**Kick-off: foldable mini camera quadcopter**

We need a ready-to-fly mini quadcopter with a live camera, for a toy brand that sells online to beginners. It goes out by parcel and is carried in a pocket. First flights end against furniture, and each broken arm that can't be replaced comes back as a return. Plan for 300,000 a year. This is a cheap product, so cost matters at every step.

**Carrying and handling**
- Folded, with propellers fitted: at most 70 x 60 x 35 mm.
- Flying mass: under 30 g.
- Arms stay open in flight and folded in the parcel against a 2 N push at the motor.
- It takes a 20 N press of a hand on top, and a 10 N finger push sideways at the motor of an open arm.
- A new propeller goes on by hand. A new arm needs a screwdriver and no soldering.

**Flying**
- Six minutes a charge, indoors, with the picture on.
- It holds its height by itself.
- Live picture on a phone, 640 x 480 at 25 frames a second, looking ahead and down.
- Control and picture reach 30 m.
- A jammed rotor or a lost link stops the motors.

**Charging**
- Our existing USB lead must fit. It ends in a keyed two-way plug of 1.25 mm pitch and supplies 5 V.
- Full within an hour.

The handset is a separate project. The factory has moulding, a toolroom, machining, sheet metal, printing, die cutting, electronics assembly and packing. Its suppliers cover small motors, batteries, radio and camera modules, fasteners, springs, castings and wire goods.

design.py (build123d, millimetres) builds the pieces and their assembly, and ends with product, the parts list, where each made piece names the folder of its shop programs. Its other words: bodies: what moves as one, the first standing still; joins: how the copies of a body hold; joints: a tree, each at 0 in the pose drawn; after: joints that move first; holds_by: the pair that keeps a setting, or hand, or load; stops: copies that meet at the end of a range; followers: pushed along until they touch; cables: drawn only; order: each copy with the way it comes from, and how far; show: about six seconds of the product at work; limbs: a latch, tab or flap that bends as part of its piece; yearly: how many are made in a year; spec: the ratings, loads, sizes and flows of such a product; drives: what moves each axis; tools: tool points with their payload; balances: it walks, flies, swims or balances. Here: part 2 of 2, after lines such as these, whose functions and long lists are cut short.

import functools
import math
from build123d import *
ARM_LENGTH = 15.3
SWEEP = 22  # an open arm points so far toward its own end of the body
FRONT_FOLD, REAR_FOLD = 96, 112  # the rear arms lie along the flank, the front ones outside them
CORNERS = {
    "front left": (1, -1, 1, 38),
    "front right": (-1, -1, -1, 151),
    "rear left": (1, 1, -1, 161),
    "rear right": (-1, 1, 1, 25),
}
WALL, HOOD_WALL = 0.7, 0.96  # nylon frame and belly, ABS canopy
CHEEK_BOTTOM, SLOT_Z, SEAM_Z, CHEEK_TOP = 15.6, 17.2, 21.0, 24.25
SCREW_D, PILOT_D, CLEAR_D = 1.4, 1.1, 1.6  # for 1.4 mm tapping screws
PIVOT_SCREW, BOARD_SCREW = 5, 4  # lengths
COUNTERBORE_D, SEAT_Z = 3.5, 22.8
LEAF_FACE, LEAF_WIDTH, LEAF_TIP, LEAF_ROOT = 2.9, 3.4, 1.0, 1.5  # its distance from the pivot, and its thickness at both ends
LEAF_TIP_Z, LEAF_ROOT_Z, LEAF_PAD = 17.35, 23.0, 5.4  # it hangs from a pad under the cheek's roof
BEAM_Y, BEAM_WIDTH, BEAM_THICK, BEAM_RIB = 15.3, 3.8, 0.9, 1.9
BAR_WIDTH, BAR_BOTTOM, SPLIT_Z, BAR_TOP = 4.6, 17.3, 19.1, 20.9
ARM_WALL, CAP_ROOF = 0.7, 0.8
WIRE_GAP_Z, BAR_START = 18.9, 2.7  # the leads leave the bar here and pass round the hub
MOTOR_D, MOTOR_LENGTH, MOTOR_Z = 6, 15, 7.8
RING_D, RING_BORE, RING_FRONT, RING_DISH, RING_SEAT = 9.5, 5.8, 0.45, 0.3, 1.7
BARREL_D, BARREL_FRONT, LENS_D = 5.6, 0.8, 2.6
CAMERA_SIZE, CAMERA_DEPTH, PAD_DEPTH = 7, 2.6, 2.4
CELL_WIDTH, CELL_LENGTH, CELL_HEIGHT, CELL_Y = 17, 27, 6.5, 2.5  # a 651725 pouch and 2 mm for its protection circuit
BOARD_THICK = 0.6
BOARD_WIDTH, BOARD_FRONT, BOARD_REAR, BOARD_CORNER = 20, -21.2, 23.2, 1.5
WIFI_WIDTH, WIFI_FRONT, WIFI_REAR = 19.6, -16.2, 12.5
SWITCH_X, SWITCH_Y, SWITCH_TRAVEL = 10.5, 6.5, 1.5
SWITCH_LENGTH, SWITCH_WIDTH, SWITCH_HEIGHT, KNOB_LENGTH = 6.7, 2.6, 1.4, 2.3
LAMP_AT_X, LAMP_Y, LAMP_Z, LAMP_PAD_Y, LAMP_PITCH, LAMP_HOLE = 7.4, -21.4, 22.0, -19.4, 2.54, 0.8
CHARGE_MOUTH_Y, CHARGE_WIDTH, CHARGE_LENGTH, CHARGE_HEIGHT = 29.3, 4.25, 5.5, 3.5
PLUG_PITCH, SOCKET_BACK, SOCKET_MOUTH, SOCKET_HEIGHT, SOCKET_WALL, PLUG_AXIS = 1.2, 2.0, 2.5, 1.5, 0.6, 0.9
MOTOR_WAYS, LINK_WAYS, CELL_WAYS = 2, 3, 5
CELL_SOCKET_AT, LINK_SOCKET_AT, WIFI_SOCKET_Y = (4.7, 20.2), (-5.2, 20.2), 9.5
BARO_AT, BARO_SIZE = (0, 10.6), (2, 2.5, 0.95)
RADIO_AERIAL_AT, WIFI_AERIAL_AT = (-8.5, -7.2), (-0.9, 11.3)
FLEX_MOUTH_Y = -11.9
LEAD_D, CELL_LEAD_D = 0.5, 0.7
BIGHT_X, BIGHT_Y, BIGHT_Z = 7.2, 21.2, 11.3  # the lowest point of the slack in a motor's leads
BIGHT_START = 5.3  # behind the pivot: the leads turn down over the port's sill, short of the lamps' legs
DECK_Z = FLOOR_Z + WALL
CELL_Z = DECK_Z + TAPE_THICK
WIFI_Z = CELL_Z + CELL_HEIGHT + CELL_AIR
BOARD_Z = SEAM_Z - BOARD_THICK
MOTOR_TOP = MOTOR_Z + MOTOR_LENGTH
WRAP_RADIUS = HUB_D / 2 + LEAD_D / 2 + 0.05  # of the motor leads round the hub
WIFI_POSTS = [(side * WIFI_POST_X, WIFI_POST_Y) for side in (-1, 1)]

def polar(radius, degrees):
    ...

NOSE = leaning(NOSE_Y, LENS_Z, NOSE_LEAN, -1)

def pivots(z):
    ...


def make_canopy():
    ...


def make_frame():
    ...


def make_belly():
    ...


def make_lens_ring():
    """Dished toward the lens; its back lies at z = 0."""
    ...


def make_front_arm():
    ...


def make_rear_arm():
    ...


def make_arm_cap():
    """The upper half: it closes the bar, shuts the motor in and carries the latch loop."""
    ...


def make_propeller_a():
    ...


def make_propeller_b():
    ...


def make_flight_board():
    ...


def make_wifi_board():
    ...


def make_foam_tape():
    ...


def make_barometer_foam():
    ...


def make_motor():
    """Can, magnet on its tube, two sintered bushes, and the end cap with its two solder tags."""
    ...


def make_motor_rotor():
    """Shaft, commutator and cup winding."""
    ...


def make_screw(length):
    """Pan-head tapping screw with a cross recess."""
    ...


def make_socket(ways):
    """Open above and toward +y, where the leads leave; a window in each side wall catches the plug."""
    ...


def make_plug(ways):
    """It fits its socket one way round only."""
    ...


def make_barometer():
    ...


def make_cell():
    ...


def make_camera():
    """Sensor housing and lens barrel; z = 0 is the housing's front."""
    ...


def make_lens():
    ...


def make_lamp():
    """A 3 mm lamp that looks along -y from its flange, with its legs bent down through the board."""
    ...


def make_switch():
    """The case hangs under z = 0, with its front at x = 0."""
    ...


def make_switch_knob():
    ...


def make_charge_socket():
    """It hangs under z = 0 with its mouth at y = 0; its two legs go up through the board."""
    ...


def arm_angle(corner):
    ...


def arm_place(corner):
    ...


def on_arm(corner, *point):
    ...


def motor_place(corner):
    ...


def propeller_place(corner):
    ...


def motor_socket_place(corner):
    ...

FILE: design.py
def board_screw_places():
    """Two go up through the flight board into the frame, two down through the WiFi board into the belly."""
    return [Location((0, end * BEAM_Y, BOARD_Z), (180, 0, 0)) for end in (-1, 1)] + [Pos(x, y, WIFI_Z + BOARD_THICK) for x, y in WIFI_POSTS]


CELL_SOCKET = Pos(*CELL_SOCKET_AT, SEAM_Z)
LINK_SOCKETS = [Pos(*LINK_SOCKET_AT, SEAM_Z), Pos(LINK_SOCKET_AT[0], WIFI_SOCKET_Y, WIFI_Z + BOARD_THICK)]


def plug_mouth(place, ways, way):
    """Where the lead of that way leaves its plug."""
    return (place * Pos(((ways - 1) / 2 - way) * PLUG_PITCH, SOCKET_MOUTH, PLUG_AXIS)).position


# ---- Cables
UP, DOWN, AFT, FORE = [0, 0, 1], [0, 0, -1], [0, 1, 0], [0, -1, 0]


def motor_lead(corner, pole):
    """From the motor's tag up the duct, along the bar, round the hub, through the port, down a free bight and up to its plug.

    The lead passes the hub on the side away from the fold. Folding winds 4.3 mm (front) or 5 mm (rear) more of it on to the hub,
    at five diameters' radius, and the bight rises by half of that; nothing clamps it between the bar and the plug.
    """
    side, end, way, _ = CORNERS[corner]
    outer, apart = side * end, (0.5 - pole) * (LEAD_D + 0.05)  # the arm's y that points away from midships; the lead's place in its pair
    across, high = outer * math.copysign(0.4, apart), (WIRE_GAP_Z + BAR_TOP - CAP_ROOF) / 2 + apart
    duct_x, bend, drop = ARM_LENGTH - MOTOR_D / 2 - 1, 1.6, 2.2 + apart
    turn = Location((0, 0, 0), (0, 0, arm_angle(corner)))

    def on_hub(angle):
        at, to = polar(WRAP_RADIUS, angle), polar(1, angle + 90)
        return (at.X, outer * at.Y, high), (to.X, outer * to.Y, 0)

    def placed(body, stations):
        return [[body, list(on_arm(corner, *at)), list((turn * Pos(*to)).position)] for at, to in stations]

    through = placed(f"{corner} arm", [
        ((ARM_LENGTH - 1.5, across, MOTOR_Z - 0.3), (-1, 0, 0)),
        ((duct_x + bend, across, MOTOR_Z - 0.3), (-1, 0, 0)),
        ((duct_x, across, MOTOR_Z - 0.3 + bend), UP),
        ((duct_x, across, high - bend), UP),
        ((duct_x - bend, across, high), (-1, 0, 0)),
        ((4.1, 0, high), (-1, 0, 0)),
        on_hub(26),
        on_hub(65),
    ])
    through += placed("body", [
        on_hub(90),
        ((-BIGHT_START, outer * WRAP_RADIUS, high), (-1, 0, 0)),
        ((-BIGHT_START - drop, outer * WRAP_RADIUS, high - drop), DOWN),
    ])
    # In the body, as at the rear left corner
    pin = 1 - pole if outer > 0 else pole  # the first is the supply's
    x, plug = BIGHT_X - apart, plug_mouth(motor_socket_place(corner), MOTOR_WAYS, pin)
    inside = [((x + 0.2, BIGHT_Y - 2.4, BIGHT_Z + 2.4), (-0.2, 0, -1)), ((x, BIGHT_Y, BIGHT_Z), AFT)]
    if end > 0:
        rise, top = BOARD_REAR + 1.6, SEAM_Z + BEAM_THICK + BEAM_RIB + 0.5
        inside += [
            ((x + 0.2, BIGHT_Y + 2.8, BIGHT_Z + 2.8), (0, 0.2, 1)), ((x + 0.5, rise, SEAM_Z), UP),
            ((x - 0.2, rise - 3.2, top - 0.2), (-0.1, -1, 0.1)), ((x - 0.9, BEAM_Y - 0.4, top), (-0.1, -1, 0)),
        ]
    else:
        inside += [((x - 1.1, BIGHT_Y + 2.2, BIGHT_Z + 2.6), (-0.5, 0.1, 1)), ((abs(plug.X) + 0.1, bend - plug.Y, plug.Z - bend), (-0.15, 0, 1))]
    through += [["body", [side * x, end * y, z], [side * u, end * v, w]] for (x, y, z), (u, v, w) in inside]
    through.append(["body", list(plug), [0, -end, 0]])
    colour = (("red", "blue"), ("white", "black"))[way > 0][pin]
    return {"d": LEAD_D, "finish": f"{colour} plastic", "through": through}


def lead(d, colour, *stations):
    return {"d": d, "finish": f"{colour} plastic", "through": [["body", list(at), list(to)] for at, to in stations]}


def cell_lead(way, colour):
    """From the pack's end aft, up behind the flight board and over into its plug."""
    plug, bend, low = plug_mouth(CELL_SOCKET, CELL_WAYS, way), 2.6, CELL_Z + CELL_HEIGHT - 2
    x = CELL_SOCKET_AT[0] - 0.2 + (plug.X - CELL_SOCKET_AT[0]) * (CELL_LEAD_D + 0.05) / PLUG_PITCH
    return lead(
        CELL_LEAD_D, colour, ((x, CELL_Y + CELL_LENGTH / 2, low), AFT), ((x, plug.Y + 0.8, low), AFT),
        ((x, plug.Y + 0.8 + bend, low + bend), UP), ((x, plug.Y + 0.8 + bend, plug.Z - 0.8 - bend), UP), (plug, FORE),
    )


def link_lead(way, colour):
    """From the WiFi board aft with a sag, up behind the flight board and over into its second plug."""
    upper, lower = (plug_mouth(place, LINK_WAYS, way) for place in LINK_SOCKETS)
    bend = 2.2
    return lead(LEAD_D, colour, (lower, AFT), ((lower.X, upper.Y, upper.Z - 2 * bend), AFT), ((lower.X, upper.Y + bend, upper.Z - bend), UP), (upper, FORE))


def aerials():
    """Two quarter-wave wires of 31 mm: one under the canopy, one from the edge of its board down into the tail and across it."""
    (x, y), (u, v), top = RADIO_AERIAL_AT, WIFI_AERIAL_AT, WIFI_Z + BOARD_THICK + LEAD_D / 2
    return [
        lead(LEAD_D, "white", ((x, y, SEAM_Z), UP), ((x + 1.5, y + 4, SEAM_Z + 4.5), (0.2, 1, 0)), ((x + 6, y + 28, SEAM_Z + 4.3), (0.2, 1, 0))),
        lead(
            LEAD_D, "white", ((u, v, top), AFT), ((u, v + 3, top), AFT), ((u - 4.8, v + 8.2, top - 4), (-0.3, 0.6, -1)),
            ((u - 2.4, v + 12.4, DECK_Z + 1), (1, 0.1, 0)), ((u + 9, v + 12.4, DECK_Z + 1), (1, 0, 0)),
        ),
    ]


def camera_flex():
    back = NOSE.from_local_coords((0, -2, -PAD_DEPTH - CAMERA_DEPTH))
    return lead(0.2, "orange", (back, -NOSE.z_dir), ((0, WIFI_FRONT - 0.5, WIFI_Z + 1.2), AFT), ((0, FLEX_MOUTH_Y + 1, WIFI_Z + BOARD_THICK + 0.2), (0, 1, -0.2)))


if __name__ == "__main__":
    front_arm, rear_arm, arm_cap = make_front_arm(), make_rear_arm(), make_arm_cap()
    motor, motor_rotor = make_motor(), make_motor_rotor()
    propeller_a, propeller_b = make_propeller_a(), make_propeller_b()
    pivot_screw, board_screw = make_screw(PIVOT_SCREW), make_screw(BOARD_SCREW)
    lamp = make_lamp()
    motor_socket, motor_plug = make_socket(MOTOR_WAYS), make_plug(MOTOR_WAYS)
    link_socket, link_plug = make_socket(LINK_WAYS), make_plug(LINK_WAYS)
    assembly = Compound(children=[
        Location() * make_belly(),  # Belly-1
        Location() * make_frame(),  # Frame-1
        Location() * make_canopy(),  # Canopy-1
        NOSE.location * Pos(0, 0, -RING_SEAT) * make_lens_ring(),  # Lens ring-1
        *[arm_place(corner) * front_arm for corner in ("front left", "front right")],  # Front arm
        *[arm_place(corner) * rear_arm for corner in ("rear left", "rear right")],  # Rear arm
        *[arm_place(corner) * arm_cap for corner in CORNERS],  # Arm cap
        *[motor_place(corner) * motor for corner in CORNERS],  # Motor
        *[motor_place(corner) * motor_rotor for corner in CORNERS],  # Motor rotor
        *[propeller_place(corner) * propeller_a for corner in ("front right", "rear left")],  # Propeller A
        *[propeller_place(corner) * propeller_b for corner in ("front left", "rear right")],  # Propeller B
        *[Pos(at) * pivot_screw for at in pivots(SEAT_Z)],  # Pivot screw
        *[place * board_screw for place in board_screw_places()],  # Board screw
        Pos(0, 0, BOARD_Z) * make_flight_board(),  # Flight board-1
        Pos(*BARO_AT, SEAM_Z) * make_barometer(),  # Barometer-1
        Pos(*BARO_AT, SEAM_Z) * make_barometer_foam(),  # Barometer foam-1
        *[Pos(side * LAMP_AT_X, LAMP_Y, LAMP_Z) * lamp for side in (1, -1)],  # Lamp
        Pos(SWITCH_X, SWITCH_Y, BOARD_Z) * make_switch(),  # Switch-1
        Pos(SWITCH_X, SWITCH_Y - SWITCH_TRAVEL / 2, BOARD_Z) * make_switch_knob(),  # Switch knob-1
        Pos(0, 0, WIFI_Z) * make_wifi_board(),  # WiFi board-1
        Pos(0, CELL_Y, CELL_Z) * make_cell(),  # Cell-1
        Pos(0, CELL_Y, DECK_Z) * make_foam_tape(),  # Foam tape-1
        NOSE.location * Pos(0, 0, -PAD_DEPTH) * make_camera(),  # Camera-1
        NOSE.location * Pos(0, 0, -BARREL_FRONT - 1.2) * make_lens(),  # Lens-1
        Pos(0, CHARGE_MOUTH_Y, BOARD_Z) * make_charge_socket(),  # Charge socket-1
        *[motor_socket_place(corner) * motor_socket for corner in CORNERS],  # Motor socket
        *[motor_socket_place(corner) * motor_plug for corner in CORNERS],  # Motor plug
        CELL_SOCKET * make_socket(CELL_WAYS),  # Cell socket-1
        CELL_SOCKET * make_plug(CELL_WAYS),  # Cell plug-1
        *[place * link_socket for place in LINK_SOCKETS],  # Link socket
        *[place * link_plug for place in LINK_SOCKETS],  # Link plug
    ])

NUMBER = {corner: k for k, corner in enumerate(CORNERS, 1)}
ARM = dict(zip(CORNERS, ("Front arm-1", "Front arm-2", "Rear arm-1", "Rear arm-2")))
PROPELLER = dict(zip(CORNERS, ("Propeller B-1", "Propeller A-1", "Propeller A-2", "Propeller B-2")))
FOLD = {corner: FRONT_FOLD if end < 0 else REAR_FOLD for corner, (_, end, _, _) in CORNERS.items()}
SOCKETS = [*(f"Motor socket-{k}" for k in NUMBER.values()), "Link socket-1", "Cell socket-1"]  # on top of the flight board
MOTOR = "coreless DC motor 6 x 15 mm, 3.7 V 2.5 W, 14000 rpm/V, 1.5 ohm, 0.8 mm shaft"
CAMERA = "camera module 0.3 MP with JPEG encoder, 640 x 480 at 25 frames a second, 2.8 V 45 mA, with lens and 16-way flex"
SWITCH = f"slide switch SPDT, side knob {KNOB_LENGTH} mm long, 0.3 A"


def parked(corner, skew=0):
    """The turn that lays a propeller along its arm, or skew degrees toward the body."""
    side, end, way, blades = CORNERS[corner]
    return way * (arm_angle(corner) - side * end * skew - blades) % 180


def fold_axis(corner):
    side, end, _, _ = CORNERS[corner]
    return [0, 0, -side * end]


def leaf_box(corner):
    """What bends of the frame at a detent."""
    middle = on_arm(corner, -LEAF_FACE - LEAF_ROOT / 2, 0, 0)
    return [[middle.X - 1.5, middle.Y - 2.1, LEAF_TIP_Z - 0.1], [middle.X + 1.5, middle.Y + 2.1, SEAM_Z - 0.05]]


def arm_steps(corner):
    k = NUMBER[corner]
    return {"group": f"{corner} arm", "steps": [
        {"put": [ARM[corner]]},
        {"put": [f"Motor-{k}", f"Motor rotor-{k}"], "from": UP, "travel": 15},
        {"put": [f"Arm cap-{k}"], "from": UP, "travel": 14},
    ]}


product = {
    "name": "Folding pocket camera quadcopter",
    "yearly": 300000,
    "pieces": {
        "Belly": {"folder": "belly", "material": "PA6", "finish": "#2a2b2e plastic"},
        "Frame": {"folder": "frame", "material": "PA6", "finish": "#2a2b2e plastic"},
        "Canopy": {"folder": "canopy", "material": "ABS", "finish": "#00a9e6 plastic"},
        "Lens ring": {"folder": "lens_ring", "material": "ABS", "finish": "#c9cbce plastic"},
        "Front arm": {"folder": "front_arm", "material": "PA6", "finish": "#2a2b2e plastic"},
        "Rear arm": {"folder": "rear_arm", "material": "PA6", "finish": "#2a2b2e plastic"},
        "Arm cap": {"folder": "arm_cap", "material": "PA6", "finish": "#2a2b2e plastic"},
        "Propeller A": {"folder": "propeller_a", "material": "PA6", "finish": "#37383b plastic"},
        "Propeller B": {"folder": "propeller_b", "material": "PA6", "finish": "#37383b plastic"},
        "Flight board": {"folder": "flight_board", "material": "FR4", "finish": "green"},
        "WiFi board": {"folder": "wifi_board", "material": "FR4", "finish": "green"},
        "Foam tape": {"folder": "foam_tape", "material": "foam", "finish": "white foam"},
        "Barometer foam": {"folder": "barometer_foam", "material": "foam", "finish": "black foam"},
        "Motor": {"bought": MOTOR, "material": "steel", "finish": "nickel", "grams": 1.35},
        "Motor rotor": {"bought": MOTOR, "material": "steel", "finish": "steel", "grams": 0.25},
        "Cell": {"bought": "lithium polymer pouch cell 651725, 27 long with its protection circuit, 3.7 V 200 mAh 25C, with 10k NTC thermistor", "finish": "aluminium", "grams": 5.2},
        "Camera": {"bought": CAMERA, "finish": "black plastic", "grams": 0.25},
        "Lens": {"bought": CAMERA, "material": "glass", "finish": "#1c1630 plastic", "grams": 0.02},
        "Lamp": {"bought": "LED 3 mm blue-white 20 mA, legs bent", "finish": "#e4f2ff plastic", "grams": 0.08},
        "Switch": {"bought": SWITCH, "finish": "nickel", "grams": 0.08},
        "Switch knob": {"bought": SWITCH, "finish": "black plastic", "grams": 0.01},
        "Barometer": {"bought": "pressure sensor BMP280", "finish": "nickel", "grams": 0.01},
        "Charge socket": {"bought": "PicoBlade 53048 right-angle socket, 2 ways at 1.25 mm, 1 A, keyed", "finish": "white plastic", "grams": 0.06},
        **{f"{name} {half}": {"bought": f"Pico-EZmate {number} {half}, {ways} ways at {PLUG_PITCH} mm, 2.5 A a way, keyed", "finish": finish, "grams": round(0.008 * (ways + 1), 3)}
           for name, ways in (("Motor", MOTOR_WAYS), ("Link", LINK_WAYS), ("Cell", CELL_WAYS))
           for half, number, finish in (("socket", 78171, "white plastic"), ("plug", 78172, "black plastic"))},
        "Pivot screw": {"bought": f"TAPPING {SCREW_D}x{PIVOT_SCREW}", "finish": "nickel"},
        "Board screw": {"bought": f"TAPPING {SCREW_D}x{BOARD_SCREW}"},
    },
    "bodies": {
        "body": ["Belly-1"],
        **{f"{c} arm": [ARM[c], f"Arm cap-{k}", f"Motor-{k}"] for c, k in NUMBER.items()},
        **{f"{c} propeller": [PROPELLER[c], f"Motor rotor-{k}"] for c, k in NUMBER.items()},
        "switch knob": ["Switch knob-1"],
    },
    "joins": [
        ["Canopy-1", "Frame-1", "snap"],
        ["Lens ring-1", "Belly-1", "glue"],
        ["Camera-1", "Belly-1", "glue"],
        ["Foam tape-1", "Belly-1", "glue"],
        ["Cell-1", "Foam tape-1", "glue"],
        # The foam's adhesive side is on the frame; its bare, open cells lie on the barometer's port
        ["Barometer foam-1", "Frame-1", "glue"],
        *[[copy, "Flight board-1", "solder"] for copy in ("Switch-1", "Charge socket-1", "Lamp-1", "Lamp-2", "Barometer-1", *SOCKETS)],
        ["Link socket-2", "WiFi board-1", "solder"],
        *[[socket.replace("socket", "plug"), socket, "snap"] for socket in (*SOCKETS, "Link socket-2")],
        *[[f"Arm cap-{k}", ARM[c], "snap"] for c, k in NUMBER.items()],
        *[[f"Motor-{k}", ARM[c], "press"] for c, k in NUMBER.items()],
        *[[PROPELLER[c], f"Motor rotor-{k}", "press"] for c, k in NUMBER.items()],
    ],
    "joints": [
        *[{"name": f"{c} fold", "type": "hinge", "on": "body", "moves": f"{c} arm", "at": list(on_arm(c, 0, 0, SPLIT_Z)), "axis": fold_axis(c),
           "range": [0, FOLD[c]], "after": {f"{c} rotor": parked(c)}, "holds_by": ["Frame-1", ARM[c]]} for c in CORNERS],
        *[{"name": f"{c} rotor", "type": "hinge", "on": f"{c} arm", "moves": f"{c} propeller", "at": list(on_arm(c, ARM_LENGTH, 0, MOTOR_TOP)),
           "axis": [0, 0, CORNERS[c][2]]} for c in CORNERS],
        {"name": "power", "type": "slide", "on": "body", "moves": "switch knob", "at": [SWITCH_X, SWITCH_Y, BOARD_Z - SWITCH_HEIGHT / 2], "axis": AFT,
         "range": [0, SWITCH_TRAVEL], "holds_by": ["Switch-1", "Switch knob-1"]},
    ],
    "stops": [
        *[{"joint": f"{c} fold", "at": at, "between": [ARM[c], "Belly-1"]} for c in CORNERS for at in (0, FOLD[c])],
        *[{"joint": "power", "at": at, "between": ["Switch knob-1", "Switch-1"]} for at in (0, SWITCH_TRAVEL)],
    ],
    "limbs": [
        {"name": f"{c} detent", "of": "Frame-1", "box": leaf_box(c), "at": list(on_arm(c, -LEAF_FACE - LEAF_ROOT / 2, 0, CHEEK_TOP - WALL)),
         "axis": list(polar(1, arm_angle(c) + 90)), "range": [0, 6]} for c in CORNERS
    ],
    "followers": [{"joint": f"{c} detent", "between": [f"{c} detent", ARM[c]], "toward": -1} for c in CORNERS],
    # Direct drive, 0.68 mN m an ampere. Hover: 28,000 rpm, 0.28 mN m, 0.47 A and 6 g of thrust a rotor.
    # Full throttle on a fresh cell, less 0.11 V in transistors, shunt and leads: 35,000 rpm, 0.45 mN m, 0.72 A and 10 g. Stalled: 1.6 mN m and 2.4 A.
    "drives": [{"joint": f"{c} rotor", "by": [f"Motor-{k}", f"Motor rotor-{k}"], "rated": 0.00045, "peak": 0.0016, "speed": 35000 * 6, "brake": False} for c, k in NUMBER.items()],
    "tools": [{"on": "Camera-1", "at": list(NOSE.origin), "payload_kg": 0}],
    "balances": True,
    # Supply rails
    #   VBAT 3.7 V from the cell, cut off by its protection at 5 A: two 0.7 mm leads a pole to J1, and a fifth from its thermistor.
    #     Only the charger U6 (0.3 A, from 5 V at the charge socket J2; it waits while the cell is over 45 C) and the main transistor Q5 hang on it
    #   VSW 3.7 V behind Q5, whose gate the slide switch SW1 works; 2.2 A in hover, 3.2 A on full throttle: the motors, regulator U5, the lamps D5 and D6, and through J7 the WiFi board
    #   3.0 V, 50 mA from U5: controller U1, inertial sensor U2, radio U3 and barometer U4, all on the flight board
    #   3.3 V, 0.23 A mean and 0.5 A at most, from the WiFi board's 2 A converter: its WiFi chip, which needs 3.0 V. The cell (0.16 ohm), at 3.6 V
    #     and on full throttle, still leaves it 3.05 V; U1 reads VSW, and eases the throttle and lands before that falls under 3.2 V
    #   2.8 V, 45 mA from the WiFi board's regulator: through the flex the camera, whose JPEG frames of 25 kB make 5 Mbit/s
    # Motors, started softly, each by two 0.5 mm leads between VSW and a 5.7 A transistor with a freewheel diode and a 50 milliohm shunt
    #   front left J3, Q1; front right J4, Q2; rear left J5, Q3; rear right J6, Q4. There are no brakes or encoders.
    # Stop: the switch takes the supply from the motors. The handset's stop key, a lost link or a jammed rotor (over 1.2 A in
    #   its shunt for 0.2 s) ends the pulses, and resistors hold the four gates low.
    "cables": [
        *[motor_lead(c, pole) for c in CORNERS for pole in (0, 1)],
        *[cell_lead(way, colour) for way, colour in enumerate(("red", "red", "yellow", "black", "black"))],
        *[link_lead(way, colour) for way, colour in enumerate(("red", "black", "yellow"))],
        camera_flex(),
        *aerials(),
    ],

    # Motors, cell and link come with their plugs crimped on; nothing is soldered in the shell. The leads stand up in the nose and
    # the tail, clear of the flight board's two ends, and are plugged in from above once the frame is down, the cell's last.
    "order": [
        {"put": ["Belly-1"]},
        {"put": ["Camera-1", "Lens-1"], "path": [list(NOSE.z_dir * -3), [0, 0, 20]]},
        {"put": ["Foam tape-1"], "from": UP, "travel": 20},
        {"put": ["Cell-1"], "from": UP, "travel": 20},
        {"group": "WiFi board", "steps": [
            {"put": ["WiFi board-1"]},
            {"put": ["Link socket-2"], "from": UP, "travel": 5},
            {"put": ["Link plug-2"], "from": UP, "travel": 5},
        ]},
        {"put": ["@WiFi board"], "from": UP, "travel": 12},
        {"put": ["Board screw-3", "Board screw-4"], "from": UP, "travel": 12},
        *[step for c in CORNERS for step in (arm_steps(c), {"put": [f"@{c} arm"], "from": UP, "travel": 25})],
        {"group": "flight board", "steps": [
            {"put": ["Flight board-1"]},
            {"put": ["Barometer-1", *SOCKETS], "from": UP, "travel": 5},
            {"put": ["Switch-1", "Switch knob-1"], "from": DOWN, "travel": 5},
            {"put": ["Charge socket-1"], "from": DOWN, "travel": 5},
            {"put": ["Lamp-1", "Lamp-2"], "from": UP, "travel": 6},
        ]},
        {"group": "frame", "steps": [
            {"put": ["Frame-1"]},
            {"put": ["Barometer foam-1"], "from": DOWN, "travel": 10},
            {"put": ["@flight board"], "from": DOWN, "travel": 10},
            {"put": ["Board screw-1", "Board screw-2"], "from": DOWN, "travel": 8},
        ]},
        {"put": ["@frame"], "from": UP, "travel": 15},
        {"put": [f"Pivot screw-{k}" for k in NUMBER.values()], "from": UP, "travel": 10},
        *[{"put": [socket.replace("socket", "plug")], "from": UP, "travel": 6} for socket in ("Link socket-1", *SOCKETS[:4], "Cell socket-1")],
        {"put": ["Canopy-1"], "from": UP, "travel": 15},
        {"put": ["Lens ring-1"], "from": list(NOSE.z_dir), "travel": 5},
        {"put": list(PROPELLER.values()), "from": UP, "travel": 8},
    ],
    "show": [
        {"move": {"power": SWITCH_TRAVEL, **{f"{c} rotor": parked(c, 11 if CORNERS[c][1] > 0 else 4) for c in CORNERS}}, "seconds": 0.4},
        {"move": {f"{c} fold": FOLD[c] for c in ("rear left", "rear right")}, "seconds": 0.7},
        {"move": {f"{c} fold": FOLD[c] for c in ("front left", "front right")}, "seconds": 0.7},
        {"move": {f"{c} fold": 0 for c in ("front left", "front right")}, "seconds": 0.7},
        {"move": {f"{c} fold": 0 for c in ("rear left", "rear right")}, "seconds": 0.7},
        {"move": {"power": 0}, "seconds": 0.2},
        {"light": True, "seconds": 0.3},
        {"move": {f"{c} rotor": 2880 for c in CORNERS}, "seconds": 2.6, "steady": True},
    ],
    "spec": {
        "size": [None, None, 30], "volts": 3.7, "watts": 6, "run_hours": 0.1,
        "grams": 22,
        "loads": [
            {"on": "Canopy-1", "newtons": 20, "way": DOWN},  # a hand
            {"on": ARM["rear left"], "newtons": 10, "way": list(polar(1, SWEEP + 90)), "at": list(on_arm("rear left", ARM_LENGTH, 0, BAR_BOTTOM))},  # a finger, against the open stop
        ],
    },
}
